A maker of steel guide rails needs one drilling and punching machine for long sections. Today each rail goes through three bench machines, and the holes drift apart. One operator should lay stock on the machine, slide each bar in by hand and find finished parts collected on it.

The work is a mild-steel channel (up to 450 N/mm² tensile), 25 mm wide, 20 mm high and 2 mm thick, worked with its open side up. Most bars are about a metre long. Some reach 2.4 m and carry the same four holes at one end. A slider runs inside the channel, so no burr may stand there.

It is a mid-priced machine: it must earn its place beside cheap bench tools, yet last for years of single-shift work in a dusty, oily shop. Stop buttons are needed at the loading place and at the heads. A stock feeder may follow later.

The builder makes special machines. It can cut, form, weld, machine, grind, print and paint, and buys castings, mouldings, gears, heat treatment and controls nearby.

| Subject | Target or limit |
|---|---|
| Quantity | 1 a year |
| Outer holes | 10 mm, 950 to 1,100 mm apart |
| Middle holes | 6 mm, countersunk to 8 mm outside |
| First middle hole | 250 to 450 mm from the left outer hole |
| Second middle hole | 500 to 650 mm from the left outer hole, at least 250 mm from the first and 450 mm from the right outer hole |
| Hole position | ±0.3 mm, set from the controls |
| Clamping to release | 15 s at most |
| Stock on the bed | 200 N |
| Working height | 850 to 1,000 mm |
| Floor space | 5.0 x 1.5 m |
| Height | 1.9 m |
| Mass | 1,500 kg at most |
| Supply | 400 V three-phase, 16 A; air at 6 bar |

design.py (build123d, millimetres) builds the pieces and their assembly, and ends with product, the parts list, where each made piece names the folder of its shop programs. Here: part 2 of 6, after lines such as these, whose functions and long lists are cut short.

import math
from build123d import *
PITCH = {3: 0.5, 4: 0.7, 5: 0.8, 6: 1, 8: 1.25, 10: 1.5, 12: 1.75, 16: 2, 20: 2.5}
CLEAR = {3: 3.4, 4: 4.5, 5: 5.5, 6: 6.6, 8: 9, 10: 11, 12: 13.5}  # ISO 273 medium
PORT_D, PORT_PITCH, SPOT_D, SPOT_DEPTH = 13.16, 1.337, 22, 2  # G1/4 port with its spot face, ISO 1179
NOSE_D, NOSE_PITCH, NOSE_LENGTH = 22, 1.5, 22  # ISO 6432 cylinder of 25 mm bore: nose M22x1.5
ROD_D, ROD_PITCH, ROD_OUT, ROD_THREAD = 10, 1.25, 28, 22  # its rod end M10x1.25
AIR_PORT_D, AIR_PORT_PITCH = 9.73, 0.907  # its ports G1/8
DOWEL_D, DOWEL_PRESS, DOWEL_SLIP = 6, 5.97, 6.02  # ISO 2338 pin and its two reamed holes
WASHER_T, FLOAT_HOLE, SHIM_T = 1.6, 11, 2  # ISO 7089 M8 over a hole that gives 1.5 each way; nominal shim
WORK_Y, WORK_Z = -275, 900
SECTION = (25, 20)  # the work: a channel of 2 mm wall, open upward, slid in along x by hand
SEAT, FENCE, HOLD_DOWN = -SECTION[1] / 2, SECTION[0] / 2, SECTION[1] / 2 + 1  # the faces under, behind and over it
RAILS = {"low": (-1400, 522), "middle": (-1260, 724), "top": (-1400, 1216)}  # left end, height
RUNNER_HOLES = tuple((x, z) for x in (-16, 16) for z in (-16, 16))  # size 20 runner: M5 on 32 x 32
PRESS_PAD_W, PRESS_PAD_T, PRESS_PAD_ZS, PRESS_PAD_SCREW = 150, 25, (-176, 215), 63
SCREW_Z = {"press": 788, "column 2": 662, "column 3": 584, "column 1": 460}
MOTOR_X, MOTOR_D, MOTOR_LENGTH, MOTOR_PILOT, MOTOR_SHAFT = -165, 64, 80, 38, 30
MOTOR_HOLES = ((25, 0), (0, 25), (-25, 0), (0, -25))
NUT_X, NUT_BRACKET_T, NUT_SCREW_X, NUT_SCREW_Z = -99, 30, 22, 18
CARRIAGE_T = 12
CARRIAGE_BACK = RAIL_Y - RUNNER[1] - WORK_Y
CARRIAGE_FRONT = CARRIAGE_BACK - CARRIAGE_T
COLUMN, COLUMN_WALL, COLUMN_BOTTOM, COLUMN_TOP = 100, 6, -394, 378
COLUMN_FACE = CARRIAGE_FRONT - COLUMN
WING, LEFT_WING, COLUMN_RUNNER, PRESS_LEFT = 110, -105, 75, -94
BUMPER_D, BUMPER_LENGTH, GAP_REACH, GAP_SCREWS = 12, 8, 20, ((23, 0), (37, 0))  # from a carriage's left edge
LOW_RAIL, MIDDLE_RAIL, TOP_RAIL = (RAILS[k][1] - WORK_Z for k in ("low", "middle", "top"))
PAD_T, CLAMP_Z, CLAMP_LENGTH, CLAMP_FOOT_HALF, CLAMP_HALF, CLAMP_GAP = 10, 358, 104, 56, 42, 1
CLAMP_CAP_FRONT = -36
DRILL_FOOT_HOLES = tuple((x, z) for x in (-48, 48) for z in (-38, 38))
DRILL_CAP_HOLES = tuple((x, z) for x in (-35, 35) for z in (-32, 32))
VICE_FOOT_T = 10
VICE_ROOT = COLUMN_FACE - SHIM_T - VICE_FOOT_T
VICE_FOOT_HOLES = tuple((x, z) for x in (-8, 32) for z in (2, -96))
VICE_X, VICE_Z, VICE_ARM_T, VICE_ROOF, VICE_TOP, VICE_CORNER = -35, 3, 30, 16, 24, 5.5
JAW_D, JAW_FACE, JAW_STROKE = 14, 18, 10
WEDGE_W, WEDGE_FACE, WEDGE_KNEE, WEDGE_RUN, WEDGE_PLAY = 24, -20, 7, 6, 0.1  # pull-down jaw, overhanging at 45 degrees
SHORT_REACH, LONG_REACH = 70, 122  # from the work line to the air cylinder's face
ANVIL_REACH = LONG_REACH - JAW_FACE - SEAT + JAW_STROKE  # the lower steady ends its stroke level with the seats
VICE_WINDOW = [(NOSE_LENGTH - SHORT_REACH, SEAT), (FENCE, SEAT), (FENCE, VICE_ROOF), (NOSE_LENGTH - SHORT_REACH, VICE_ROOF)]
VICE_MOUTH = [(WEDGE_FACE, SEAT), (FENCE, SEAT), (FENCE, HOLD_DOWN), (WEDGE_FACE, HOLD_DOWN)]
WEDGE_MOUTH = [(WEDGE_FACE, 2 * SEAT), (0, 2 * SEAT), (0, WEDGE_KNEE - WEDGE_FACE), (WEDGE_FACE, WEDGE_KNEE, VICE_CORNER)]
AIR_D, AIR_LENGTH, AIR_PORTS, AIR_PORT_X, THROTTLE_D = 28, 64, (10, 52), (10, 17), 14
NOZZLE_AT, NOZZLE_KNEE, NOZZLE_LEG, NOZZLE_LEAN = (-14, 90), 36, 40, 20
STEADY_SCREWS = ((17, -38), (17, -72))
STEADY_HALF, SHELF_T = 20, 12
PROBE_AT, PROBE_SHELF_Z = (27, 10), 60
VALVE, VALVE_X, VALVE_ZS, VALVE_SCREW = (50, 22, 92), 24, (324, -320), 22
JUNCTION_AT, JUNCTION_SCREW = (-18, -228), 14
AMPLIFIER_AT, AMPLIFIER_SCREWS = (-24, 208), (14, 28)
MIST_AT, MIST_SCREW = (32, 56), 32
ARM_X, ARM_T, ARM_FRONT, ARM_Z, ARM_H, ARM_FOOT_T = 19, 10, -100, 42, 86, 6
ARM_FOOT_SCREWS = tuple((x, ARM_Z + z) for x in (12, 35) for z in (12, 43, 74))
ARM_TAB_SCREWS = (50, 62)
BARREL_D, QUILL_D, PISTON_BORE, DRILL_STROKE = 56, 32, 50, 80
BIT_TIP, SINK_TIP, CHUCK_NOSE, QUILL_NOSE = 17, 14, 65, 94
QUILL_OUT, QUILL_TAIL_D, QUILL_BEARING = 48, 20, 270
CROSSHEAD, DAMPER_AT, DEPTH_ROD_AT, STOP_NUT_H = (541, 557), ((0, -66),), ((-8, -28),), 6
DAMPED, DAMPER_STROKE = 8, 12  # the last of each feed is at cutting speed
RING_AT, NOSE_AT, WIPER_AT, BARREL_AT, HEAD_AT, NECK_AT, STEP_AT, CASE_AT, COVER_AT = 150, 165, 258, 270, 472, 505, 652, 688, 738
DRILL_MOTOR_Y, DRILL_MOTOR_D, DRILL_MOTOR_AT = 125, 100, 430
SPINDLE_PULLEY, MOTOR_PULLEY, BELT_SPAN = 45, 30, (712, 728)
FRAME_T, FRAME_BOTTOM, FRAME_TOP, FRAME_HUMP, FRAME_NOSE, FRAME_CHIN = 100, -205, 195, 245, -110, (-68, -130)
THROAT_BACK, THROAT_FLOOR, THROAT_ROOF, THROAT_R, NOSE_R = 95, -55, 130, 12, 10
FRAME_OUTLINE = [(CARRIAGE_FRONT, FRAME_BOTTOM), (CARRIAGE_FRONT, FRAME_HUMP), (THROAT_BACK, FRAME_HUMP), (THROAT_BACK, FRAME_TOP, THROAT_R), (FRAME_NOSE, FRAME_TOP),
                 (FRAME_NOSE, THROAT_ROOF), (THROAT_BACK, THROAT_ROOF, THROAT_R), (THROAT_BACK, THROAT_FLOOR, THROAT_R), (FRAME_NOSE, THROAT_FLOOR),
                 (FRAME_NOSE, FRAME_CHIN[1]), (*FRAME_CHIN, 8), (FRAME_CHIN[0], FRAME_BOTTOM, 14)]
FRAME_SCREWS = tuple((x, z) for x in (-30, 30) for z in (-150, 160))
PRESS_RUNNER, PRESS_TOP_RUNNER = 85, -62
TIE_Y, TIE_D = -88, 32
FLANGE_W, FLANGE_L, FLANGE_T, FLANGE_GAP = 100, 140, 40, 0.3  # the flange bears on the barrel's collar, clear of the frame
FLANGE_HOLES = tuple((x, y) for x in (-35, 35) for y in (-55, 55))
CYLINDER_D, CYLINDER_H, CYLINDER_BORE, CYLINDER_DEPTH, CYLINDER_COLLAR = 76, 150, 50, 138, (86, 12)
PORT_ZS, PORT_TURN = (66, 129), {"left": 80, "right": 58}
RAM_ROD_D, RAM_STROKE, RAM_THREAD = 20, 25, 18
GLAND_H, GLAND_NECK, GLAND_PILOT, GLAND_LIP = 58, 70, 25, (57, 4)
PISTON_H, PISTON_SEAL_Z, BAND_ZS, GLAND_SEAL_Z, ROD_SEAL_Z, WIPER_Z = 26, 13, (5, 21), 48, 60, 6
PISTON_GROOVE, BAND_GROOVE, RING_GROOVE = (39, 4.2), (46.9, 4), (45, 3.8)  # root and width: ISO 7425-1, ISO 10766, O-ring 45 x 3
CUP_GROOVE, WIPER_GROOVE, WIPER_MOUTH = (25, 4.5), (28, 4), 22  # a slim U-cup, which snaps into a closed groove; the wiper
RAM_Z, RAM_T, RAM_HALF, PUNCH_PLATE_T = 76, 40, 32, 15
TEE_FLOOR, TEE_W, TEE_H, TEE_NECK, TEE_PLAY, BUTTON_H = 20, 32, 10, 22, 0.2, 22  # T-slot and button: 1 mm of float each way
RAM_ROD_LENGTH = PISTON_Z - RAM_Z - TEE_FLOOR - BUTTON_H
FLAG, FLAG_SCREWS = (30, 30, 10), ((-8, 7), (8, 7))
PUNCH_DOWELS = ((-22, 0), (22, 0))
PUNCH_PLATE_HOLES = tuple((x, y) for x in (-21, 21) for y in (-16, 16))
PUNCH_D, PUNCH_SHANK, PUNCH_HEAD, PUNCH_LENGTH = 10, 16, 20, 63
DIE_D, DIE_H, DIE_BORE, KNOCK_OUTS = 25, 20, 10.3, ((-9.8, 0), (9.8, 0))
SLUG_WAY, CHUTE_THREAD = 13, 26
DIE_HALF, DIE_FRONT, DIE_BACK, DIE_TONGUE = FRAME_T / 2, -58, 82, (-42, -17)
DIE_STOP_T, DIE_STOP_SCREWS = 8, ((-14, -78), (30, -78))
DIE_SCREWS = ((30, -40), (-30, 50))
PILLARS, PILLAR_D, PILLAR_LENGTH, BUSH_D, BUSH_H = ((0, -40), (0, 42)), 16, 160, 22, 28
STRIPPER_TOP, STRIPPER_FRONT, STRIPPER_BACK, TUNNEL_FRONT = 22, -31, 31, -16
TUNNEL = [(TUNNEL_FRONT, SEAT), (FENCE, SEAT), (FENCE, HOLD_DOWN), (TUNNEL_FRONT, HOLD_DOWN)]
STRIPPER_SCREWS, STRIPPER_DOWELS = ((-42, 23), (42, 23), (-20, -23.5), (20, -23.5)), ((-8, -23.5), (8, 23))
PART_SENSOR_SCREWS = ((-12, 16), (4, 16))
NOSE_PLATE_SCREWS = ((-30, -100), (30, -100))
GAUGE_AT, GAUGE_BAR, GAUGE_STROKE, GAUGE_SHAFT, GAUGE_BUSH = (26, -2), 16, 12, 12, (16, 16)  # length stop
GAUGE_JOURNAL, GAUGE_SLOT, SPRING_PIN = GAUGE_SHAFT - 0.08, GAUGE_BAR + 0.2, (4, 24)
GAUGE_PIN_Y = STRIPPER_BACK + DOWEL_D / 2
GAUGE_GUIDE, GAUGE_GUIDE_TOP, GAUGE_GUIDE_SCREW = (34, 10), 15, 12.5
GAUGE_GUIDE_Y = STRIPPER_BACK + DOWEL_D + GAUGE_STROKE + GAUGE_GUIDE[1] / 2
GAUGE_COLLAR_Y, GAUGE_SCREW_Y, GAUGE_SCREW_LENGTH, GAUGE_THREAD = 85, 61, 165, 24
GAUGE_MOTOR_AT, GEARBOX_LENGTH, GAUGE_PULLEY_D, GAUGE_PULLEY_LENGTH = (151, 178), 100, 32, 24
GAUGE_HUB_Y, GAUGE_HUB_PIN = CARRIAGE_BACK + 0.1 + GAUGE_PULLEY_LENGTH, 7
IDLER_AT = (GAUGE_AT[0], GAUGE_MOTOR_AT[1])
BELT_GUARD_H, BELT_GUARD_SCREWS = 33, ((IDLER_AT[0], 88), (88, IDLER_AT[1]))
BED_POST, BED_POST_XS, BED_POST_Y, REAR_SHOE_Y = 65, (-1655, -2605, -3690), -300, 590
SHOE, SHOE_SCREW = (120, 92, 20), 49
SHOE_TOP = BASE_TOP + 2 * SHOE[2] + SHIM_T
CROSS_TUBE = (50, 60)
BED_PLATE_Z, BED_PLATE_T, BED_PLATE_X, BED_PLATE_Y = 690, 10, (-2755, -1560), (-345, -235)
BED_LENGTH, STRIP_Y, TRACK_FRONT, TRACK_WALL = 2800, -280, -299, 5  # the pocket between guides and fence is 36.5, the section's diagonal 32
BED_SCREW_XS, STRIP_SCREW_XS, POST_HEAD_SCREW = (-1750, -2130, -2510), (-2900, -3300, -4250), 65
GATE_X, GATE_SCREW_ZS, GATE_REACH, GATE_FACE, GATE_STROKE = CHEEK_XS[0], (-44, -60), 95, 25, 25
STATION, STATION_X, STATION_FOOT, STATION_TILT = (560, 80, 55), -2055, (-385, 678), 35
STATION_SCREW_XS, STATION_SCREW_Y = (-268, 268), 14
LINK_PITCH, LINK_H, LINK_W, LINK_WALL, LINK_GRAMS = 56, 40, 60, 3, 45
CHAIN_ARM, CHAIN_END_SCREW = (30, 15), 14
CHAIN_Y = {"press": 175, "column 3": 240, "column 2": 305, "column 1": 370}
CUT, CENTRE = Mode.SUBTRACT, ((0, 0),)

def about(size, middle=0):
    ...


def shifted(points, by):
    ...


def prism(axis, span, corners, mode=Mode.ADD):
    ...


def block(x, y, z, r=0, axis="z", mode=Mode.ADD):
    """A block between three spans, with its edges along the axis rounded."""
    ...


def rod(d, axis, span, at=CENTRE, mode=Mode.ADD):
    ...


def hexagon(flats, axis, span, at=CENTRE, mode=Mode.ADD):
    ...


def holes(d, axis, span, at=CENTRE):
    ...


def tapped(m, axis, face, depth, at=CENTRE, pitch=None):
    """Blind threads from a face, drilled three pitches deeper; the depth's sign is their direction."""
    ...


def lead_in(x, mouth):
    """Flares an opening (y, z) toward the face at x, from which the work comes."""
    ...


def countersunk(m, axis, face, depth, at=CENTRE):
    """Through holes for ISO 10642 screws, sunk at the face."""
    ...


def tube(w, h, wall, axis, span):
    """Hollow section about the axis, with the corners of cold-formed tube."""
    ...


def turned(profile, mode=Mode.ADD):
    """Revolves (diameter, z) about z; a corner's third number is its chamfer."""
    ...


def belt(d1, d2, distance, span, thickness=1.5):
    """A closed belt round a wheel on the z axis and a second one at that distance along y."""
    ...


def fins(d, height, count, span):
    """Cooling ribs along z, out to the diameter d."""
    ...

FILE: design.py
def make_mouth_grommet():
    with BuildPart() as part:
        inside = COLUMN - 2 * COLUMN_WALL
        block(about(inside + 1.8), about(inside + 1.8), (-8, 0), r=COLUMN_WALL + 0.9)
        block(about(inside + 5), about(inside + 5), (0, 1.5), r=COLUMN_WALL + 2.5)
        block(about(inside - 5), about(inside - 5), (-8, 1.5), r=COLUMN_WALL - 2.5, mode=CUT)
    return part.part


def make_foot_plate():
    """Origin: on its back, behind the column. The upright takes the nut of the second or the third screw."""
    with BuildPart() as part:
        through, low = (-CARRIAGE_T, 0), RAILS["low"][1]
        top = SCREW_Z["column 2"] - low + 28
        prism("y", through, [(LEFT_WING, -26, 4), (WING, -26, 4), (WING, 26, 4), (-35, 26), (-35, top), (LEFT_WING, top, 4)])
        for side in (-1, 1):
            holes(CLEAR[5], "y", through, shifted(RUNNER_HOLES, (side * COLUMN_RUNNER, 0)))
            holes(CLEAR[6], "y", through, [(NUT_X + NUT_SCREW_X, SCREW_Z[head] - low + side * NUT_SCREW_Z) for head in ("column 2", "column 3")])
        bumper_holes(LEFT_WING, 0)
    return part.part


def bumper_holes(edge, z):
    tapped(5, "x", edge, 10, [(-CARRIAGE_T / 2, z)])
    holes(4, "y", (-CARRIAGE_T, 0), shifted(GAP_SCREWS, (edge, z)))


def make_low_foot_plate():
    with BuildPart() as part:
        through, nut = (-CARRIAGE_T, 0), SCREW_Z["column 1"] - RAILS["low"][1]
        prism("y", through, [(LEFT_WING, nut - 28, 4), (-55, nut - 28, 4), (-55, -26, 6), (WING, -26, 4), (WING, 26, 4), (LEFT_WING, 26, 4)])
        for side in (-1, 1):
            holes(CLEAR[5], "y", through, shifted(RUNNER_HOLES, (side * COLUMN_RUNNER, 0)))
            holes(CLEAR[6], "y", through, [(NUT_X + NUT_SCREW_X, nut + side * NUT_SCREW_Z)])
    return part.part


def make_head_plate():
    with BuildPart() as part:
        head_plate(30)
    return part.part


def make_long_head_plate():
    """Its right end meets the press's bumper"""
    with BuildPart() as part:
        head_plate(80)
    return part.part


def head_plate(right):
    block((LEFT_WING, right), (-CARRIAGE_T, 0), about(52), r=4, axis="y")
    holes(CLEAR[5], "y", (-CARRIAGE_T, 0), shifted(RUNNER_HOLES, (-COLUMN_RUNNER, 0)))


def make_press_chain_arm():
    with BuildPart() as part:
        chain_arm(CHAIN_Y["press"] - WORK_Y - CARRIAGE_BACK)
    return part.part


def make_column_1_chain_arm():
    with BuildPart() as part:
        chain_arm(CHAIN_Y["column 1"] - WORK_Y - CARRIAGE_FRONT)
    return part.part


def make_column_2_chain_arm():
    with BuildPart() as part:
        chain_arm(CHAIN_Y["column 2"] - WORK_Y - CARRIAGE_FRONT)
    return part.part


def make_column_3_chain_arm():
    with BuildPart() as part:
        chain_arm(CHAIN_Y["column 3"] - WORK_Y - CARRIAGE_FRONT)
    return part.part


def chain_arm(reach):
    """A flat bar that carries a chain's end behind its carriage"""
    block(about(CHAIN_ARM[0]), (-reach, LINK_W / 2), (-CHAIN_ARM[1], 0))
    holes(5, "z", (-CHAIN_ARM[1], 0), [(0, -CHAIN_END_SCREW), (0, CHAIN_END_SCREW)])


def make_drill_pad():
    with BuildPart() as part:
        block(about(2 * CLAMP_FOOT_HALF), (-PAD_T, 0), about(CLAMP_LENGTH + 4), r=3, axis="y")
        holes(8, "y", (-PAD_T, 0), DRILL_FOOT_HOLES)
    return part.part


def make_drill_clamp():
    with BuildPart() as part:
        foot, length = COLUMN_FACE - PAD_T, about(CLAMP_LENGTH)
        side = [(CLAMP_HALF, CLAMP_GAP), (CLAMP_HALF, 22), (32, 34, 12), (32, foot - 16, 8.5), (CLAMP_FOOT_HALF, foot - 16), (CLAMP_FOOT_HALF, foot)]
        prism("z", length, [*side, *[(-x, *rest) for x, *rest in reversed(side)]])
        holes(BARREL_D, "z", length)
        holes(CLEAR[8], "y", (foot - 16, foot), DRILL_FOOT_HOLES)
        tapped(6, "y", CLAMP_GAP, 15, DRILL_CAP_HOLES)
    return part.part


def make_drill_clamp_cap():
    with BuildPart() as part:
        length = about(CLAMP_LENGTH)
        side = [(CLAMP_HALF, CLAMP_CAP_FRONT, 2), (CLAMP_HALF, -CLAMP_GAP)]
        prism("z", length, [*side, *[(-x, *rest) for x, *rest in reversed(side)]])
        holes(BARREL_D, "z", length)
        holes(CLEAR[6], "y", (CLAMP_CAP_FRONT, 0), DRILL_CAP_HOLES)
    return part.part


def make_vice_foot():
    with BuildPart() as part:
        vice_plate(VICE_FOOT_T)
    return part.part


def make_vice_shim():
    """Its thickness is picked on assembly, to bring the fence in line with the dies"""
    with BuildPart() as part:
        vice_plate(SHIM_T)
    return part.part


def vice_plate(thickness):
    block((-58, 46), (-thickness, 0), (-108, 14), r=3, axis="y")
    holes(7.5, "y", (-thickness, 0), VICE_FOOT_HOLES)  # coarse, to set the seat level with the dies


def make_vice_arm():
    """Its window holds seat and fence, and guides the jaw, whose lift the roof takes."""
    with BuildPart() as part:
        through = about(VICE_ARM_T)
        prism("x", through, [(VICE_ROOT, -80), (VICE_ROOT, 8), (46, 8, 9), (30, VICE_TOP, 4), (-SHORT_REACH, VICE_TOP, 4), (-SHORT_REACH, -80, 36)])
        prism("x", through, [(*corner, VICE_CORNER) for corner in VICE_WINDOW], CUT)
        holes(2 * VICE_CORNER + 0.5, "x", through, [(FENCE, SEAT)])  # clears the work's corner and its chips
        holes(NOSE_D, "y", (-SHORT_REACH, WEDGE_FACE), [(0, VICE_Z)])
        lead_in(through[0], VICE_MOUTH)
    return part.part


def make_air_cylinder():
    with BuildPart() as part:
        air_cylinder(JAW_STROKE)
    return part.part


def make_gate_cylinder():
    with BuildPart() as part:
        air_cylinder(GATE_STROKE)
    return part.part


def air_ports(stroke):
    return AIR_PORTS[0], AIR_PORTS[1] + stroke - JAW_STROKE


def air_cylinder(stroke):
    length, bore, ports = AIR_LENGTH + stroke - JAW_STROKE, ROD_D + 0.06, [(0, z) for z in air_ports(stroke)]
    turned([(bore, -NOSE_LENGTH), (NOSE_D, -NOSE_LENGTH, 0.8), (NOSE_D, 0), (AIR_D, 0, 0.5), (AIR_D, 18), (AIR_D - 1, 18), (AIR_D - 1, length - 20), (AIR_D, length - 20),
            (AIR_D, length, 2), (0, length), (0, 32 + stroke), (25, 32 + stroke), (25, 22), (bore, 22)])
    rod(THROTTLE_D, "x", AIR_PORT_X, ports)
    holes(AIR_PORT_D, "x", AIR_PORT_X, ports)
    holes(2, "z", air_ports(stroke), [(AIR_PORT_X[0], 0)])


def make_air_piston():
    with BuildPart() as part:
        air_piston(JAW_STROKE)
    return part.part


def make_gate_piston():
    with BuildPart() as part:
        air_piston(GATE_STROKE)
    return part.part


def air_piston(stroke):
    tip = -ROD_OUT - ROD_THREAD
    turned([(0, tip), (ROD_D, tip, 0.6), (ROD_D, 22 + stroke), (24.94, 22 + stroke), (24.94, 32 + stroke), (0, 32 + stroke)])


def make_throttle():
    with BuildPart() as part:
        turned([(0, -5), (AIR_PORT_D, -5), (AIR_PORT_D, 0), (THROTTLE_D, 0), (THROTTLE_D, 11), (4, 11), (4, 16), (9, 16), (9, 21, 1), (0, 21)])
    return part.part


def make_short_jaw():
    """Its overhang bears on the work's top front edge and drives it on to seat and fence: at a friction of 0.17, each vice holds 540 N of lift."""
    with BuildPart() as part:
        back, tip, low, high = ROD_OUT - SHORT_REACH, WEDGE_FACE + WEDGE_RUN, SEAT + WEDGE_PLAY, VICE_ROOF - WEDGE_PLAY
        prism("x", about(WEDGE_W), [(back, low), (WEDGE_FACE, low), (WEDGE_FACE, WEDGE_KNEE, VICE_CORNER), (tip, WEDGE_KNEE + WEDGE_RUN), (tip, high), (back, high)])
        holes(ROD_D, "y", (back, tip), [(0, VICE_Z)])
        lead_in(-WEDGE_W / 2, WEDGE_MOUTH)
    return part.part


def make_long_jaw():
    with BuildPart() as part:
        jaw(LONG_REACH - JAW_FACE)
    return part.part


def make_gate_jaw():
    with BuildPart() as part:
        jaw(GATE_REACH - GATE_FACE)
    return part.part


def make_steady_pad():
    with BuildPart() as part:
        face = ROD_OUT + JAW_FACE - LONG_REACH
        jaw(LONG_REACH - JAW_FACE)
        rod(SECTION[0] + 3, "z", (face, face + 6))  # spans both flanges of the section
    return part.part


def jaw(reach):
    rod(JAW_D, "z", (ROD_OUT - reach, 0))
    tapped(ROD_D, "z", 0, -ROD_THREAD - 3, pitch=ROD_PITCH)


def make_steady_rib():
    with BuildPart() as part:
        block(about(25), (STEADY_HALF, VICE_ROOT), (-84, -26))
        tapped(8, "y", STEADY_HALF, 18, [(0, z) for _, z in STEADY_SCREWS])
    return part.part


def make_steady_block():
    with BuildPart() as part:
        block((-19, 42), about(2 * STEADY_HALF), (-ANVIL_REACH, -22))
        holes(NOSE_D, "z", (-ANVIL_REACH, NOSE_LENGTH + 3 - ANVIL_REACH))
        holes(NOSE_D - NOSE_PITCH, "z", (-ANVIL_REACH, 0))
        countersunk(8, "y", -STEADY_HALF, 2 * STEADY_HALF, STEADY_SCREWS)
    return part.part


def make_steady_shelf():
    with BuildPart() as part:
        prism("z", (-SHELF_T, 0), [(-20, -20, 8), (15, -20, 8), (15, 30), (30, COLUMN_FACE), (-30, COLUMN_FACE)])
        holes(NOSE_D, "z", (-SHELF_T, 0))
    return part.part


def make_probe_shelf():
    with BuildPart() as part:
        prism("z", (0, SHELF_T), [(14, -4, 6), (38, -4, 6), (38, COLUMN_FACE), (-30, COLUMN_FACE)])
        holes(12, "z", (0, SHELF_T), [PROBE_AT])
    return part.part


def make_part_probe():
    with BuildPart() as part:
        turned([(0, -45), (7, -45), (7, -30), (12, -30), (12, 0), (20, 0), (20, 62, 2), (0, 62)])
    return part.part


def make_solenoid_valve():
    with BuildPart() as part:
        width, depth, height = VALVE
        block(about(width), (-depth, 0), about(height), r=2)
        block(about(2), (-depth, 1 - depth), about(height), mode=CUT)
        hexagon(12, "z", (height / 2, height / 2 + 12), [(-4, -depth / 2)])
        rod(12, "z", (-height / 2 - 12, -height / 2), [(-14, -depth / 2), (4, -depth / 2)])
        holes(CLEAR[4], "y", (-depth, 0), [(0, -VALVE_SCREW), (0, VALVE_SCREW)])
        holes(8, "y", (-depth, -14), [(0, -VALVE_SCREW), (0, VALVE_SCREW)])
    return part.part


def make_junction_box():
    with BuildPart() as part:
        prism("y", (-24, 0), [(-42, -24, 4), (40, -24, 4), (40, 52, 4), (12, 52, 4), (12, 22), (-42, 22, 4)])
        holes(CLEAR[4], "y", (-24, 0), [(-JUNCTION_SCREW, 0), (JUNCTION_SCREW, 0)])
        holes(8, "y", (-24, -14), [(-JUNCTION_SCREW, 0), (JUNCTION_SCREW, 0)])
    return part.part


def make_probe_amplifier():
    with BuildPart() as part:
        block((-10, 36), (-4, 0), about(14))
        block((-10, 6), (-96, 0), (4, 8))
        block((-10, 6), (-92, -42), (8, 50), r=2)
        holes(CLEAR[4], "y", (-4, 0), [(x, 0) for x in AMPLIFIER_SCREWS])
    return part.part


def make_mist_valve():
    with BuildPart() as part:
        block(about(22), (-4, 0), about(2 * MIST_SCREW + 12))
        block((-7, -3), (-84, 0), about(40))
        block((-7, 11), (-108, -84), (-16, 30))
        holes(CLEAR[4], "y", (-4, 0), [(0, -MIST_SCREW), (0, MIST_SCREW)])
    return part.part


def make_mist_coil():
    with BuildPart() as part:
        block((-3, 17), (-84, -32), (-24, 24), r=2, axis="y")
    return part.part


def make_mist_nozzle():
    with BuildPart() as part:
        with BuildLine(Plane.YZ) as spine:
            FilletPolyline((-108, 22), (-150, 22), (-150, -12), radius=22)
        with BuildSketch(Plane(spine.line @ 0, z_dir=spine.line % 0)):
            Circle(6.5)
        sweep(path=spine.line)
    return part.part


def make_mist_tip():
    with BuildPart() as part:
        nozzle_tip()
    return part.part


def make_air_nozzle():
    """It blows the chips off the work under the steady pad and the probe."""
    with BuildPart() as part:
        lean = math.radians(NOZZLE_LEAN)
        with BuildLine(Plane.YZ) as spine:
            FilletPolyline((COLUMN_FACE - 12, 0), (NOZZLE_KNEE, 0), (NOZZLE_KNEE - NOZZLE_LEG * math.sin(lean), -NOZZLE_LEG * math.cos(lean)), radius=22)
        with BuildSketch(Plane(spine.line @ 0, z_dir=spine.line % 0)):
            Circle(6.5)
        sweep(path=spine.line)
        hexagon(14, "y", (COLUMN_FACE - 12, COLUMN_FACE))
        rod(8, "y", (COLUMN_FACE, COLUMN_FACE + 8))
    return part.part


def make_air_nozzle_tip():
    with BuildPart() as part:
        nozzle_tip()
    return part.part


def nozzle_tip():
    turned([(0, 0), (14, 0), (14, -7), (4, -22), (0, -22)])


def make_pressure_switch():
    with BuildPart() as part:
        block(about(18), (-24, 0), about(46), r=3, axis="y")
        holes(CLEAR[4], "y", (-24, 0), [(0, -12), (0, 12)])
        holes(8, "y", (-24, -14), [(0, -12), (0, 12)])
    return part.part


def make_sensor_arm():
    with BuildPart() as part:
        root = COLUMN_FACE - ARM_FOOT_T
        prism("x", (0, ARM_T), [(ARM_FRONT, ARM_Z), (root, ARM_Z), (root, ARM_Z + ARM_H), (30, ARM_Z + ARM_H), (ARM_FRONT, ARM_Z + 28)])
        tapped(4, "y", ARM_FRONT, 10, [(ARM_T / 2, z) for z in ARM_TAB_SCREWS])
    return part.part


def make_sensor_arm_foot():
    with BuildPart() as part:
        block((2, COLUMN / 2), (-ARM_FOOT_T, 0), (ARM_Z, ARM_Z + ARM_H), r=2, axis="y")
        holes(CLEAR[5], "y", (-ARM_FOOT_T, 0), ARM_FOOT_SCREWS)
    return part.part


def make_fibre_sensor():
    """Its lens looks rearward at the upper drill's bit, and tells a broken one."""
    with BuildPart() as part:
        block((-22, 14), (-3, 0), (24, 70))
        block((-44, 14), (-34, 0), (18, 42), r=2)
        rod(8, "y", (0, 4), [(-ARM_X, 30)])
        holes(CLEAR[4], "y", (-3, 0), [(ARM_T / 2, z) for z in ARM_TAB_SCREWS])
    return part.part


# ================================================================ self-feed drill unit: z runs from the work line back along the spindle
def make_drill_barrel():
    with BuildPart() as part:
        stop = HEAD_AT - 30 - DRILL_STROKE
        turned([(QUILL_D + 0.08, BARREL_AT), (BARREL_D, BARREL_AT), (BARREL_D, HEAD_AT), (PISTON_BORE, HEAD_AT), (PISTON_BORE, stop), (QUILL_D + 0.08, stop)])
    return part.part


def make_drill_wiper_collar():
    with BuildPart() as part:
        turned([(QUILL_D + 0.08, WIPER_AT), (54, WIPER_AT, 1), (54, WIPER_AT + 5), (50, WIPER_AT + 5), (50, WIPER_AT + 8), (54, WIPER_AT + 8), (54, BARREL_AT),
                (QUILL_D + 0.08, BARREL_AT)])
    return part.part


def make_drill_nose_tube():
    with BuildPart() as part:
        turned([(QUILL_D + 0.08, NOSE_AT), (40, NOSE_AT), (40, WIPER_AT), (QUILL_D + 0.08, WIPER_AT)])
    return part.part


def make_drill_nose_ring():
    with BuildPart() as part:
        turned([(QUILL_D + 0.08, RING_AT), (45, RING_AT, 1), (45, NOSE_AT, 1), (QUILL_D + 0.08, NOSE_AT)])
    return part.part


def make_drill_housing():
    with BuildPart() as part:
        motor = [(0, DRILL_MOTOR_Y)]
        block(about(62), (-36, 36), (HEAD_AT, NECK_AT), r=6)  # valve head
        prism("z", (HEAD_AT, HEAD_AT + 10), [(-26, -30), (-14, -88, 6), (14, -88, 6), (26, -30)])  # damper stop
        block(about(34), (-16, 46), (NECK_AT, STEP_AT), r=4)
        block(about(25), (-16, 13), (NECK_AT, STEP_AT), mode=CUT)  # the crosshead's way
        holes(QUILL_TAIL_D + 0.08, "z", (HEAD_AT, NECK_AT))
        block(about(54), (-42, 46), (STEP_AT, CASE_AT), r=6)
        belt_case(0, (CASE_AT, COVER_AT))
        belt_case(5, (CASE_AT + 14, COVER_AT), CUT)
        holes(14, "z", (HEAD_AT, COVER_AT))
        holes(24, "z", (CASE_AT + 8, COVER_AT))
        holes(16, "z", (CASE_AT, COVER_AT), motor)
    return part.part


def make_drill_belt_cover():
    with BuildPart() as part:
        belt_case(1, (COVER_AT, COVER_AT + 14))
        chamfer(part.edges().group_by(Axis.Z)[-1], 4)
        belt_case(5, (COVER_AT, COVER_AT + 9), CUT)
    return part.part


def belt_case(inset, span, mode=Mode.ADD):
    nose, half, end = 34 - inset, DRILL_MOTOR_D / 2 - inset, DRILL_MOTOR_Y + DRILL_MOTOR_D / 2 - inset
    side = [(nose, inset - 46, 12 - inset), (nose, 60), (half, 85), (half, end, half - 2)]
    prism("z", span, [*side, *[(-x, *rest) for x, *rest in reversed(side)]], mode)


def make_drill_switch_cover():
    with BuildPart() as part:
        prism("y", (-12, 30), [(-27, STEP_AT + 10), (-36, STEP_AT + 10), (-36, CASE_AT + 26), (-34, CASE_AT + 26), (-34, CASE_AT), (-27, CASE_AT)])
    return part.part


def make_drill_motor():
    with BuildPart() as part:
        start, core = DRILL_MOTOR_AT, DRILL_MOTOR_D - 10
        turned([(0, start), (DRILL_MOTOR_D, start, 8), (DRILL_MOTOR_D, start + 70), (core, start + 70), (core, CASE_AT - 20), (DRILL_MOTOR_D - 2, CASE_AT - 20),
                (DRILL_MOTOR_D - 2, CASE_AT), (14.06, CASE_AT), (14.06, CASE_AT - 40), (53, CASE_AT - 40), (53, start + 90), (14.06, start + 90),
                (14.06, start + 60), (0, start + 60)])
        fins(DRILL_MOTOR_D, 4, 20, (start + 70, CASE_AT - 20))
        block(about(66), (38, 62), (CASE_AT - 90, CASE_AT - 22), r=4, axis="y")  # terminal box
    return part.part


def make_drill_rotor():
    with BuildPart() as part:
        start = DRILL_MOTOR_AT
        turned([(0, start + 62), (14, start + 62), (14, start + 90.1), (52, start + 90.1), (52, CASE_AT - 40.1), (14, CASE_AT - 40.1), (14, BELT_SPAN[0] - 2),
                (MOTOR_PULLEY, BELT_SPAN[0] - 2), (MOTOR_PULLEY, BELT_SPAN[1] + 2), (0, BELT_SPAN[1] + 2)])
    return part.part


def make_drill_belt():
    with BuildPart() as part:
        belt(SPINDLE_PULLEY, MOTOR_PULLEY, DRILL_MOTOR_Y, BELT_SPAN)
    return part.part


def make_drill_spline_shaft():
    with BuildPart() as part:
        turned([(0, HEAD_AT), (12, HEAD_AT), (12, CASE_AT), (13.9, CASE_AT), (13.9, CASE_AT + 7.95), (12, CASE_AT + 7.95), (12, CASE_AT + 14.05), (16, CASE_AT + 14.05),
                (16, BELT_SPAN[0] - 2), (SPINDLE_PULLEY, BELT_SPAN[0] - 2), (SPINDLE_PULLEY, BELT_SPAN[1] + 2), (0, BELT_SPAN[1] + 2)])
        hexagon(9, "z", (HEAD_AT - 135, HEAD_AT))
    return part.part


def make_drill_quill():
    """Its tail runs back through the valve head to the crosshead."""
    with BuildPart() as part:
        piston, seat = HEAD_AT - QUILL_OUT, QUILL_BEARING
        tail = [(QUILL_TAIL_D, piston), (QUILL_TAIL_D, CROSSHEAD[1]), (14, CROSSHEAD[1]), (14, piston - 25), (20, piston - 25)]
        turned([(24, QUILL_NOSE), (QUILL_D, QUILL_NOSE, 1), (QUILL_D, piston - 30), (PISTON_BORE - 0.08, piston - 30), (PISTON_BORE - 0.08, piston), *tail,
                (20, seat + 6), (24, seat + 6), (24, seat), (20, seat), (20, QUILL_NOSE + 16), (24, QUILL_NOSE + 16), (24, QUILL_NOSE + 10), (20, QUILL_NOSE + 10),
                (20, QUILL_NOSE + 6), (24, QUILL_NOSE + 6)])
    return part.part


def make_drill_bearing():
    with BuildPart() as part:
        turned([(12.06, 0), (24, 0, 0.3), (24, 6, 0.3), (12.06, 6)])  # 6901
    return part.part


def make_drill_spindle():
    with BuildPart() as part:
        end, shoulder = HEAD_AT - QUILL_OUT - 30, QUILL_BEARING + 6.05
        turned([(6, CHUCK_NOSE), (18, CHUCK_NOSE), (26, CHUCK_NOSE + 8), (26, QUILL_NOSE - 2), (16, QUILL_NOSE - 2), (16, QUILL_NOSE - 0.05), (12, QUILL_NOSE - 0.05),
                (12, shoulder), (17, shoulder), (17, end), (0, end), (0, CHUCK_NOSE + 24), (6, CHUCK_NOSE + 24)])
        hexagon(9.1, "z", (end - 110, end), mode=CUT)
    return part.part


def make_drill_bit():
    with BuildPart() as part:
        turned([(0, BIT_TIP), (6, BIT_TIP + 1.8), (6, CHUCK_NOSE + 24), (0, CHUCK_NOSE + 24)])
        holes(3.6, "z", (BIT_TIP, CHUCK_NOSE - 2), [(-2.6, 0), (2.6, 0)])  # straight flutes
    return part.part


def make_drill_countersink():
    """The lower units carry a 90 degree countersink, which takes the burr off the drilled hole and sinks it."""
    with BuildPart() as part:
        turned([(0, SINK_TIP), (10, SINK_TIP + 5), (10, CHUCK_NOSE - 4), (6, CHUCK_NOSE - 2), (6, CHUCK_NOSE + 24), (0, CHUCK_NOSE + 24)])
        holes(5, "z", (SINK_TIP, SINK_TIP + 16), [(-4, 0), (4, 0)])
    return part.part


def make_drill_damper():
    with BuildPart() as part:
        nose = NECK_AT + 14
        rod(20, "z", (nose, STEP_AT + 10), DAMPER_AT)
        holes(7.06, "z", (nose, nose + 5), DAMPER_AT)
        holes(14, "z", (nose + 5, nose + 10 + DAMPER_STROKE), DAMPER_AT)
    return part.part


def make_drill_damper_rod():
    with BuildPart() as part:
        piston = NECK_AT + 19
        rod(7, "z", (HEAD_AT + 10, piston), DAMPER_AT)
        rod(13.94, "z", (piston, piston + 5), DAMPER_AT)
        hexagon(13, "z", (HEAD_AT + 10, HEAD_AT + 17), DAMPER_AT)
    return part.part


def make_drill_depth_rod():
    with BuildPart() as part:
        rod(8, "z", (NECK_AT, STEP_AT), DEPTH_ROD_AT)
        hexagon(13, "z", (STEP_AT - 8, STEP_AT), DEPTH_ROD_AT)
    return part.part


def make_drill_crosshead():
    """Fast on the quill's tail, it carries the damper and slides along the depth rod to the stop nut."""
    with BuildPart() as part:
        block(about(24), (-20, 12), CROSSHEAD)
        block(about(34), (-80, -17), CROSSHEAD, r=5)
        holes(QUILL_TAIL_D, "z", CROSSHEAD)
        holes(20, "z", CROSSHEAD, DAMPER_AT)
        holes(8.4, "z", CROSSHEAD, DEPTH_ROD_AT)
    return part.part


def make_drill_stop_nut():
    """Self-locking, on the threaded depth rod."""
    with BuildPart() as part:
        hexagon(13, "z", (-STOP_NUT_H, 0), DEPTH_ROD_AT)
        holes(8, "z", (-STOP_NUT_H, 0), DEPTH_ROD_AT)
    return part.part


def make_drill_silencer():
    with BuildPart() as part:
        turned([(0, 0), (8, 0), (8, 4), (12, 4), (12, 34, 2), (0, 34)])
    return part.part


# ================================================================ presses
def make_press_frame():
    with BuildPart() as part:
        prism("x", about(FRAME_T), FRAME_OUTLINE)
        fillet(part.edges().filter_by(Axis.Z).group_by(Axis.Y)[0].group_by(Axis.Z)[-1], NOSE_R)
        holes(GLAND_PILOT, "z", (THROAT_ROOF, FRAME_TOP))
        holes(SLUG_WAY, "z", (FRAME_BOTTOM, THROAT_FLOOR))  # the slugs fall through
        tapped(20, "z", FRAME_BOTTOM, CHUTE_THREAD + 4)
        tapped(10, "z", FRAME_TOP, -24, FLANGE_HOLES)
        countersunk(12, "z", FRAME_TOP, THROAT_ROOF - FRAME_TOP, [(0, TIE_Y)])
        holes(CLEAR[12], "z", (FRAME_CHIN[1], THROAT_FLOOR), [(0, TIE_Y)])
        holes(CLEAR[12], "z", (FRAME_BOTTOM, THROAT_FLOOR), DIE_SCREWS)
        tapped(10, "y", CARRIAGE_FRONT, -22, FRAME_SCREWS)
        tapped(8, "y", FRAME_NOSE, 16, NOSE_PLATE_SCREWS)
        tapped(6, "x", -FRAME_T / 2, 15, DIE_STOP_SCREWS)
        holes(GAUGE_BUSH[0], "y", (THROAT_BACK, CARRIAGE_FRONT), [GAUGE_AT])
    return part.part


def make_press_carriage():
    with BuildPart() as part:
        through, nut = (-CARRIAGE_T, 0), SCREW_Z["press"] - WORK_Z
        wing_x, wing_z = GAUGE_MOTOR_AT
        prism("y", through, [(-113, FRAME_BOTTOM, 4), (113, FRAME_BOTTOM, 4), (113, -143), (52, -78), (52, wing_z - 36, 8), (wing_x + 36, wing_z - 36, 8),
                             (wing_x + 36, wing_z + 36, 8), (52, wing_z + 36), (52, TOP_RAIL + 37, 20), (PRESS_LEFT, TOP_RAIL + 37, 4), (PRESS_LEFT, -80), (-113, -143)])
        for at in ((-PRESS_RUNNER, MIDDLE_RAIL), (PRESS_RUNNER, MIDDLE_RAIL), (PRESS_TOP_RUNNER, TOP_RAIL)):
            holes(CLEAR[5], "y", through, shifted(RUNNER_HOLES, at))
        holes(CLEAR[6], "y", through, [(NUT_X + NUT_SCREW_X, nut + side * NUT_SCREW_Z) for side in (-1, 1)])
        countersunk(10, "y", 0, -CARRIAGE_T, FRAME_SCREWS)
        holes(GAUGE_SHAFT + 1, "y", through, [GAUGE_AT])
        holes(26, "y", through, [GAUGE_MOTOR_AT])
        holes(5.1, "y", through, shifted(MOTOR_HOLES, GAUGE_MOTOR_AT))  # the motor shifts 0.5 each way to tension its belt
        holes(8, "y", through, [IDLER_AT])
        holes(4, "y", through, BELT_GUARD_SCREWS)
        bumper_holes(PRESS_LEFT, TOP_RAIL)
    return part.part


def make_fixed_press_plate():
    with BuildPart() as part:
        through = (-CARRIAGE_T, 0)
        block(about(PRESS_PAD_W), through, (FRAME_BOTTOM, FRAME_HUMP), r=6, axis="y")
        countersunk(10, "y", 0, -CARRIAGE_T, FRAME_SCREWS)
        holes(CLEAR[10], "y", through, [(side * PRESS_PAD_SCREW, z) for side in (-1, 1) for z in PRESS_PAD_ZS])
    return part.part

def make_tie_pillar():
    with BuildPart() as part:
        length = THROAT_ROOF - THROAT_FLOOR
        turned([(0, 0), (TIE_D, 0, 1), (TIE_D, length, 1), (0, length)])
        tapped(12, "z", 0, 29)
        tapped(12, "z", length, -29)
    return part.part


def make_cylinder_flange():
    with BuildPart() as part:
        block(about(FLANGE_W), about(FLANGE_L), (0, FLANGE_T), r=3)
        holes(CYLINDER_D + 0.5, "z", (0, FLANGE_T))
        holes(CYLINDER_COLLAR[0] + 1, "z", (0, CYLINDER_COLLAR[1] - FLANGE_GAP))
        holes(CLEAR[10], "z", (0, FLANGE_T), FLANGE_HOLES)
    return part.part


def make_cylinder_barrel():
    with BuildPart() as part:
        collar_d, collar_h = CYLINDER_COLLAR
        relief = [(CYLINDER_BORE + d, PORT_ZS[0] + z) for d, z in ((0, 11), (2, 7.5), (2, -7.5), (0, -11))]  # takes the piston's seal past the port
        turned([(CYLINDER_BORE, GLAND_LIP[1], 1), GLAND_LIP, (GLAND_LIP[0], 0), (collar_d, 0, 0.5), (collar_d, collar_h, 0.5), (CYLINDER_D, collar_h),
                (CYLINDER_D, CYLINDER_H, 2), (0, CYLINDER_H), (0, CYLINDER_DEPTH), (CYLINDER_BORE, CYLINDER_DEPTH), *relief])
        holes(PORT_D, "x", (0, CYLINDER_D), [(0, z) for z in PORT_ZS])  # G1/4
        holes(SPOT_D, "x", (CYLINDER_D / 2 - SPOT_DEPTH, CYLINDER_D), [(0, z) for z in PORT_ZS])
    return part.part


def make_gland():
    with BuildPart() as part:
        bore, outside = RAM_ROD_D, CYLINDER_BORE - 0.06
        turned([(bore, WIPER_Z), (WIPER_MOUTH, WIPER_Z), (WIPER_MOUTH, -8, 0.3), (GLAND_PILOT - 0.05, -8, 0.5), (GLAND_PILOT - 0.05, 0), (GLAND_LIP[0] - 0.5, 0),
                (GLAND_LIP[0] - 0.5, GLAND_LIP[1]), (outside, GLAND_LIP[1]), (outside, GLAND_H, 1), (36, GLAND_H), (36, GLAND_NECK, 0.5), (bore, GLAND_NECK, 0.5)])
        seal_groove(CYLINDER_BORE, RING_GROOVE, GLAND_SEAL_Z)
        seal_groove(bore - 1, CUP_GROOVE, ROD_SEAL_Z)
        seal_groove(bore - 1, WIPER_GROOVE, WIPER_Z)
    return part.part


def make_piston():
    with BuildPart() as part:
        outside, top = CYLINDER_BORE - 0.4, CYLINDER_DEPTH - GLAND_NECK - RAM_STROKE
        turned([(0, 0), (outside, 0, 1), (outside, PISTON_H, 1), (24, PISTON_H), (24, top, 1), (0, top)])
        seal_groove(CYLINDER_BORE, PISTON_GROOVE, PISTON_SEAL_Z)
        for z in BAND_ZS:
            seal_groove(CYLINDER_BORE, BAND_GROOVE, z)
        tapped(12, "z", 0, RAM_THREAD + 3)
        holes(8, "x", about(24), [(0, top - 8)])  # for the bar that tightens both ends of the rod
    return part.part


def seal_groove(mouth, groove, z):
    root, width = groove
    low, high = about(width, z)
    turned([(mouth, low), (root, low), (root, high), (mouth, high)], CUT)


def make_ram_rod():
    with BuildPart() as part:
        end = [(0, RAM_THREAD), (12, RAM_THREAD, 1.2), (12, 4), (9.4, 4), (9.4, 0), (RAM_ROD_D - 0.06, 0, 1)]
        turned([*[(d, -z, *edge) for d, z, *edge in end], *[(d, RAM_ROD_LENGTH + z, *edge) for d, z, *edge in reversed(end)]])
    return part.part


def make_ram_button():
    """It floats in the ram block's T-slot, so that only the pillars guide the punch"""
    with BuildPart() as part:
        turned([(12, TEE_PLAY), (TEE_W - 2, TEE_PLAY, 0.5), (TEE_W - 2, TEE_H, 0.5), (TEE_NECK - 2, TEE_H), (TEE_NECK - 2, BUTTON_H, 0.5), (12, BUTTON_H)])
        holes(3, "z", (0, TEE_H), [(-12, 0), (12, 0)])  # for a pin spanner
    return part.part


def make_ram_block():
    with BuildPart() as part:
        width = about(2 * RAM_HALF)
        block(width, (-57, 59), (0, RAM_T), r=8)
        block(width, about(TEE_NECK), (TEE_FLOOR, RAM_T), mode=CUT)
        block(width, about(TEE_W), (TEE_FLOOR, TEE_FLOOR + TEE_H), mode=CUT)
        holes(BUSH_D, "z", (0, RAM_T), PILLARS)
        holes(DOWEL_PRESS, "z", (0, TEE_FLOOR), PUNCH_DOWELS)  # reamed in one set-up with the bush seats
        tapped(6, "z", 0, 13, PUNCH_PLATE_HOLES)
        tapped(4, "x", RAM_HALF, -12, FLAG_SCREWS)
    return part.part


def make_ram_flag():
    """It stands over the ram switch's lenses: 56 above them with the punch clear, 31 with the punch through"""
    with BuildPart() as part:
        length, width, height = FLAG
        block((0, length), about(width), about(height, FLAG_SCREWS[0][1]))
        holes(CLEAR[4], "x", (0, length), FLAG_SCREWS)
    return part.part


def make_guide_bush():
    with BuildPart() as part:
        bore, outside = PILLAR_D + 0.09, BUSH_D + 0.06  # the bore closes by 0.05 as it is pressed in
        turned([(bore, 0, 0.5), (outside, 0, 0.5), (outside, BUSH_H, 0.5), (bore, BUSH_H, 0.5)])
    return part.part


def make_punch_plate():
    with BuildPart() as part:
        block(about(62), about(54), (-PUNCH_PLATE_T, 0), r=4)
        holes(PUNCH_SHANK, "z", (-PUNCH_PLATE_T, 0))
        holes(PUNCH_HEAD + 1, "z", (-4, 0))
        holes(PUNCH_SHANK + 1.6, "z", (-5, 0))  # clears the blend under the punch's head
        holes(CLEAR[6], "z", (-PUNCH_PLATE_T, 0), PUNCH_PLATE_HOLES)
        holes(DOWEL_SLIP, "z", (-PUNCH_PLATE_T, 0), PUNCH_DOWELS)  # dowels, shank and bushes let the punch stray 0.04; the die clears it by 0.15
    return part.part


def make_punch():
    with BuildPart() as part:
        turned([(0, 0), (PUNCH_HEAD, 0, 0.3), (PUNCH_HEAD, -4), (PUNCH_SHANK - 0.02, -4, 0.6), (PUNCH_SHANK - 0.02, -PUNCH_PLATE_T),
                (PUNCH_D, -PUNCH_PLATE_T - 6), (PUNCH_D, -PUNCH_LENGTH), (0, -PUNCH_LENGTH)])
    return part.part


def make_die():
    with BuildPart() as part:
        turned([(DIE_BORE, 0), (DIE_D + 0.03, 0), (DIE_D + 0.03, -DIE_H, 0.5), (12, -DIE_H), (12, -5), (DIE_BORE, -5)])
    return part.part


def make_die_block():
    """It slides in from the right, and is located by the throat's floor, by its tongue on the throat's back, and by the die stop."""
    with BuildPart() as part:
        width, through = about(2 * DIE_HALF), (THROAT_FLOOR, SEAT)
        block(width, (DIE_FRONT, THROAT_BACK), through, r=4)
        for rebate in zip(through, DIE_TONGUE):
            block(width, (DIE_BACK, THROAT_BACK), rebate, mode=CUT)
        holes(SLUG_WAY - 0.5, "z", through)
        holes(DIE_D, "z", (SEAT - DIE_H, SEAT))
        holes(5, "z", through, KNOCK_OUTS)
        holes(PILLAR_D, "z", through, PILLARS)
        holes(DOWEL_PRESS, "z", through, STRIPPER_DOWELS)
        tapped(6, "z", SEAT, -16, STRIPPER_SCREWS)
        tapped(4, "z", SEAT, -12, [(GAUGE_AT[0] + side * GAUGE_GUIDE_SCREW, GAUGE_GUIDE_Y) for side in (-1, 1)])
        tapped(12, "z", THROAT_FLOOR, 24, DIE_SCREWS)
        lead_in(-DIE_HALF, TUNNEL)
    return part.part


def make_die_stop():
    with BuildPart() as part:
        block((-DIE_STOP_T, 0), (-28, 44), (-92, -25), r=4, axis="x")
        holes(CLEAR[6], "x", (-DIE_STOP_T, 0), DIE_STOP_SCREWS)
    return part.part


def make_guide_pillar():
    with BuildPart() as part:
        turned([(0, 0), (PILLAR_D + 0.05, 0, 1), (PILLAR_D + 0.05, 40), (PILLAR_D, 42), (PILLAR_D, PILLAR_LENGTH, 1.5), (0, PILLAR_LENGTH)])  # press end below
    return part.part


def make_stripper():
    """A bridge over the work; its rear foot is the fence. The ram's whole pull of 25 kN asks 6.2 kN of each screw, less than its preload."""
    with BuildPart() as part:
        through = (SEAT, STRIPPER_TOP)
        block(about(2 * DIE_HALF), (STRIPPER_FRONT, STRIPPER_BACK), through)
        prism("x", about(2 * DIE_HALF), TUNNEL, CUT)
        block(about(GAUGE_SLOT, GAUGE_AT[0]), (FENCE, STRIPPER_BACK), (SEAT, SEAT + GAUGE_SLOT), mode=CUT)
        holes(JAW_D + 1, "y", (STRIPPER_FRONT, TUNNEL_FRONT), [(-VICE_X, 0), (VICE_X, 0)])
        holes(PUNCH_D + 1, "z", (HOLD_DOWN, STRIPPER_TOP))
        holes(CLEAR[6], "z", through, STRIPPER_SCREWS)
        holes(DOWEL_SLIP, "z", through, STRIPPER_DOWELS)
        tapped(4, "x", DIE_HALF, -9, PART_SENSOR_SCREWS)
        lead_in(-DIE_HALF, TUNNEL)
    return part.part


def make_ram_switch():
    with BuildPart() as part:
        block((0, 10), (-20, 40), (11, 21))
        rod(6, "z", (21, 22), [(5, y) for y, _ in FLAG_SCREWS])  # lenses
        holes(CLEAR[4], "x", (0, 10), PART_SENSOR_SCREWS)
    return part.part


def make_nose_plate():
    with BuildPart() as part:
        through = about(LONG_REACH + FRAME_NOSE)
        prism("y", through, [(-50, FRAME_CHIN[1]), (50, FRAME_CHIN[1]), (50, -78), (VICE_X + 15, -78, 6), (VICE_X + 15, 16, 5), (-50, 16, 5)])
        holes(CLEAR[8], "y", through, NOSE_PLATE_SCREWS)
        holes(NOSE_D, "y", through, [(VICE_X, 0)])
    return part.part


def make_slug_chute():
    with BuildPart() as part:
        bore = SLUG_WAY + 0.5
        turned([(bore, CHUTE_THREAD), (20, CHUTE_THREAD, 1.6), (20, 5), (16.4, 5), (16.4, 0), (58, 0, 1), (58, -90, 2), (bore, -90)])
    return part.part


def make_gauge_bar():
    """The length stop, drawn out: the work's end butts on its left side. Drawn back, it is 1 behind the fence and 1 short of the collar."""
    with BuildPart() as part:
        nose, tail = FENCE + 1 - GAUGE_STROKE, GAUGE_COLLAR_Y - 1 - GAUGE_STROKE
        block(about(GAUGE_BAR), (nose, tail), about(GAUGE_BAR))
        tapped(10, "y", tail, -GAUGE_THREAD - 0.5)
        holes(DOWEL_PRESS, "z", about(GAUGE_BAR), [(0, GAUGE_PIN_Y)])
    return part.part


def make_gauge_guide():
    """The bar's second guide, the rear stop of its pin and the seat of its home switch"""
    with BuildPart() as part:
        width, depth = GAUGE_GUIDE
        block(about(width), about(depth), (SEAT, GAUGE_GUIDE_TOP))
        block(about(GAUGE_SLOT), about(depth), (SEAT, SEAT + GAUGE_SLOT), mode=CUT)
        holes(CLEAR[4], "z", (SEAT, GAUGE_GUIDE_TOP), [(-GAUGE_GUIDE_SCREW, 0), (GAUGE_GUIDE_SCREW, 0)])
        holes(4, "z", (0, GAUGE_GUIDE_TOP))
    return part.part


def make_gauge_switch():
    """The stop pin comes under its nose"""
    with BuildPart() as part:
        block(about(12), (-14, 6), (0, 5), r=2)
        holes(CLEAR[4], "z", (0, 5))
    return part.part


def make_gauge_screw():
    with BuildPart() as part:
        turned([(0, 0), (10, 0, 1), (10, GAUGE_THREAD - 3), (7.8, GAUGE_THREAD - 3), (7.8, GAUGE_THREAD), (GAUGE_JOURNAL, GAUGE_THREAD, 0.3),
                (GAUGE_JOURNAL, GAUGE_SCREW_LENGTH, 0.5), (0, GAUGE_SCREW_LENGTH)])
        holes(SPRING_PIN[0], "x", about(GAUGE_SHAFT), [(0, y - GAUGE_SCREW_Y) for y in (GAUGE_COLLAR_Y + 5, GAUGE_HUB_Y - GAUGE_HUB_PIN)])
    return part.part


def make_gauge_collar():
    with BuildPart() as part:
        turned([(GAUGE_SHAFT, 0), (24, 0, 0.5), (24, 9.9, 0.5), (GAUGE_SHAFT, 9.9)])
        holes(SPRING_PIN[0], "x", about(24), [(0, 5)])
    return part.part


def make_gauge_bush():
    with BuildPart() as part:
        outside, length = GAUGE_BUSH
        turned([(GAUGE_SHAFT, 0), (outside + 0.05, 0, 0.5), (outside + 0.05, length, 0.5), (GAUGE_SHAFT, length)])
    return part.part


def make_gauge_pulley():
    with BuildPart() as part:
        turned([(GAUGE_SHAFT, 0), (24, 0), (24, 12), (GAUGE_PULLEY_D + 4, 12), (GAUGE_PULLEY_D + 4, 12.8), (GAUGE_PULLEY_D, 12.8), (GAUGE_PULLEY_D, 23.2),
                (GAUGE_PULLEY_D + 4, 23.2), (GAUGE_PULLEY_D + 4, GAUGE_PULLEY_LENGTH), (GAUGE_SHAFT, GAUGE_PULLEY_LENGTH)])
        holes(SPRING_PIN[0], "x", about(24), [(0, GAUGE_HUB_PIN)])
        holes(5, "y", (-12, 0), [(0, GAUGE_HUB_PIN)])
    return part.part


def make_upper_gauge_belt():
    with BuildPart() as part:
        belt(GAUGE_PULLEY_D, GAUGE_PULLEY_D, math.dist(IDLER_AT, GAUGE_MOTOR_AT), (13, 23), 2)
    return part.part


def make_lower_gauge_belt():
    with BuildPart() as part:
        belt(GAUGE_PULLEY_D, GAUGE_PULLEY_D, math.dist(IDLER_AT, GAUGE_AT), (1, 11), 2)
    return part.part


def make_idler_wheel():
    with BuildPart() as part:
        d, end = GAUGE_PULLEY_D, GAUGE_PULLEY_LENGTH
        turned([(10.06, 0.1), (d + 4, 0.1), (d + 4, 0.9), (d, 0.9), (d, end - 0.7), (d + 4, end - 0.7), (d + 4, end + 0.1), (10.06, end + 0.1)])
    return part.part


def make_idler_stud():
    with BuildPart() as part:
        head = GAUGE_PULLEY_LENGTH + 0.2
        turned([(0, -10), (8, -10, 0.6), (8, 0), (10, 0), (10, head), (16, head), (16, head + 4, 0.5), (0, head + 4)])
        hexagon(5, "z", (head, head + 4), mode=CUT)
    return part.part


def make_belt_guard():
    with BuildPart() as part:
        (x, low), (far, high) = GAUGE_AT, GAUGE_MOTOR_AT
        for wall, mode in ((0, Mode.ADD), (2.5, CUT)):
            half, span = 23 - wall, (0, BELT_GUARD_H - wall)
            prism("y", span, [(x - half, low - half, half - 4), (x + half, low - half, half - 4), (x + half, high - half, 4 + wall), (far, high - half),
                              (far, high + half), (x - half, high + half, half - 4)], mode)
            block(about(2 * half + 20, far), span, about(2 * half + 20, high), r=8 - wall, axis="y", mode=mode)
        rod(10, "y", (0, BELT_GUARD_H), BELT_GUARD_SCREWS)
        holes(CLEAR[4] + 0.3, "y", (0, BELT_GUARD_H), BELT_GUARD_SCREWS)
    return part.part


def make_gauge_motor():
    with BuildPart() as part:
        end, bore = GEARBOX_LENGTH + MOTOR_LENGTH, GAUGE_SHAFT + 0.06
        turned([(bore, -2), (24.9, -2, 0.3), (24.9, 0), (MOTOR_D + 4, 0), (MOTOR_D + 4, GEARBOX_LENGTH, 1), (MOTOR_D, GEARBOX_LENGTH), (MOTOR_D, end), (0, end),
                (0, 40), (36, 40), (36, 20), (bore, 20)])
        holes(4, "z", (0, 10), MOTOR_HOLES)
    return part.part


def make_gauge_motor_shaft():
    with BuildPart() as part:
        turned([(0, -36), (GAUGE_SHAFT, -36, 0.5), (GAUGE_SHAFT, 20.1), (35, 20.1), (35, 39.9), (0, 39.9)])
    return part.part


def make_gauge_motor_end():
    with BuildPart() as part:
        turned([(0, 0), (MOTOR_D, 0), (MOTOR_D, 16, 2), (0, 16)])
        hexagon(12, "y", (MOTOR_D / 2 - 3, MOTOR_D / 2 + 14), [(0, 7)])
    return part.part


def make_gauge_encoder():
    with BuildPart() as part:
        turned([(0, 0), (36, 0), (36, 20, 2), (24, 20), (24, 18), (0, 18)])
    return part.part


def make_hose_end():
    with BuildPart() as part:
        turned([(7, -12), (PORT_D, -12, 0.8), (PORT_D, 0), (15, 0), (15, 52), (22, 52), (22, 86, 1), (7, 86)])
        hexagon(19, "z", (0, 10))
        hexagon(19, "z", (20, 40))
        holes(7, "z", (0, 40))
    return part.part


# ================================================================ infeed bed and magazine
def make_post_pad():
    with BuildPart() as part:
        block(about(SHOE[0] + 6), about(SHOE[1]), (0, SHOE[2]), r=3)
        holes(8, "z", (0, SHOE[2]), [(-SHOE_SCREW, 0), (SHOE_SCREW, 0)])
    return part.part


def make_post_shoe():
    with BuildPart() as part:
        block(about(SHOE[0]), about(SHOE[1] - 4), (0, SHOE[2]), r=3)
        holes(FLOAT_HOLE, "z", (0, SHOE[2]), [(-SHOE_SCREW, 0), (SHOE_SCREW, 0)])
    return part.part


def make_shoe_shim():
    """Its thickness is picked on assembly, to bring the track level with the dies"""
    with BuildPart() as part:
        block(about(SHOE[0]), about(SHOE[1] - 4), (-SHIM_T, 0), r=3)
        holes(FLOAT_HOLE, "z", (-SHIM_T, 0), [(-SHOE_SCREW, 0), (SHOE_SCREW, 0)])
    return part.part


def make_bed_post():
    with BuildPart() as part:
        tube(BED_POST, BED_POST, 4, "z", (0, BED_PLATE_Z - SHOE_TOP))
        holes(7, "y", (0, BED_POST), [(0, 150)])  # weld vent
    return part.part


def make_cross_tube():
    with BuildPart() as part:
        tube(*CROSS_TUBE, 4, "y", (0, REAR_SHOE_Y + 30 - BED_POST_Y - BED_POST / 2))
    return part.part


def make_bed_plate():
    with BuildPart() as part:
        block((0, BED_PLATE_X[1] - BED_PLATE_X[0]), [y - STRIP_Y for y in BED_PLATE_Y], (0, BED_PLATE_T), r=4)
        holes(CLEAR[8], "z", (0, BED_PLATE_T), [(x - BED_PLATE_X[0], 0) for x in BED_SCREW_XS])
    return part.part


def make_post_head():
    with BuildPart() as part:
        block(about(2 * POST_HEAD_SCREW + 30), [y - STRIP_Y for y in BED_PLATE_Y], (0, BED_PLATE_T), r=4)
        holes(CLEAR[8], "z", (0, BED_PLATE_T), [(-POST_HEAD_SCREW, 0), (POST_HEAD_SCREW, 0)])
    return part.part


def make_station_bracket():
    """Origin: at the station's lower front edge."""
    with BuildPart() as part:
        edge, under, tilt = BED_PLATE_Y[0] - STATION_FOOT[0], BED_PLATE_Z - STATION_FOOT[1], math.radians(STATION_TILT)
        prism("x", about(10), [(0, 0), (14, -16), (edge + 40, under - 8), (edge + 40, under), (edge, under), (edge, edge * math.tan(tilt))])
        with Locations(Rot(X=STATION_TILT) * Pos(0, STATION_SCREW_Y, 0)):
            Hole(2, 10)
            Hole((4 - PITCH[4]) / 2, 10 + 3 * PITCH[4])
    return part.part
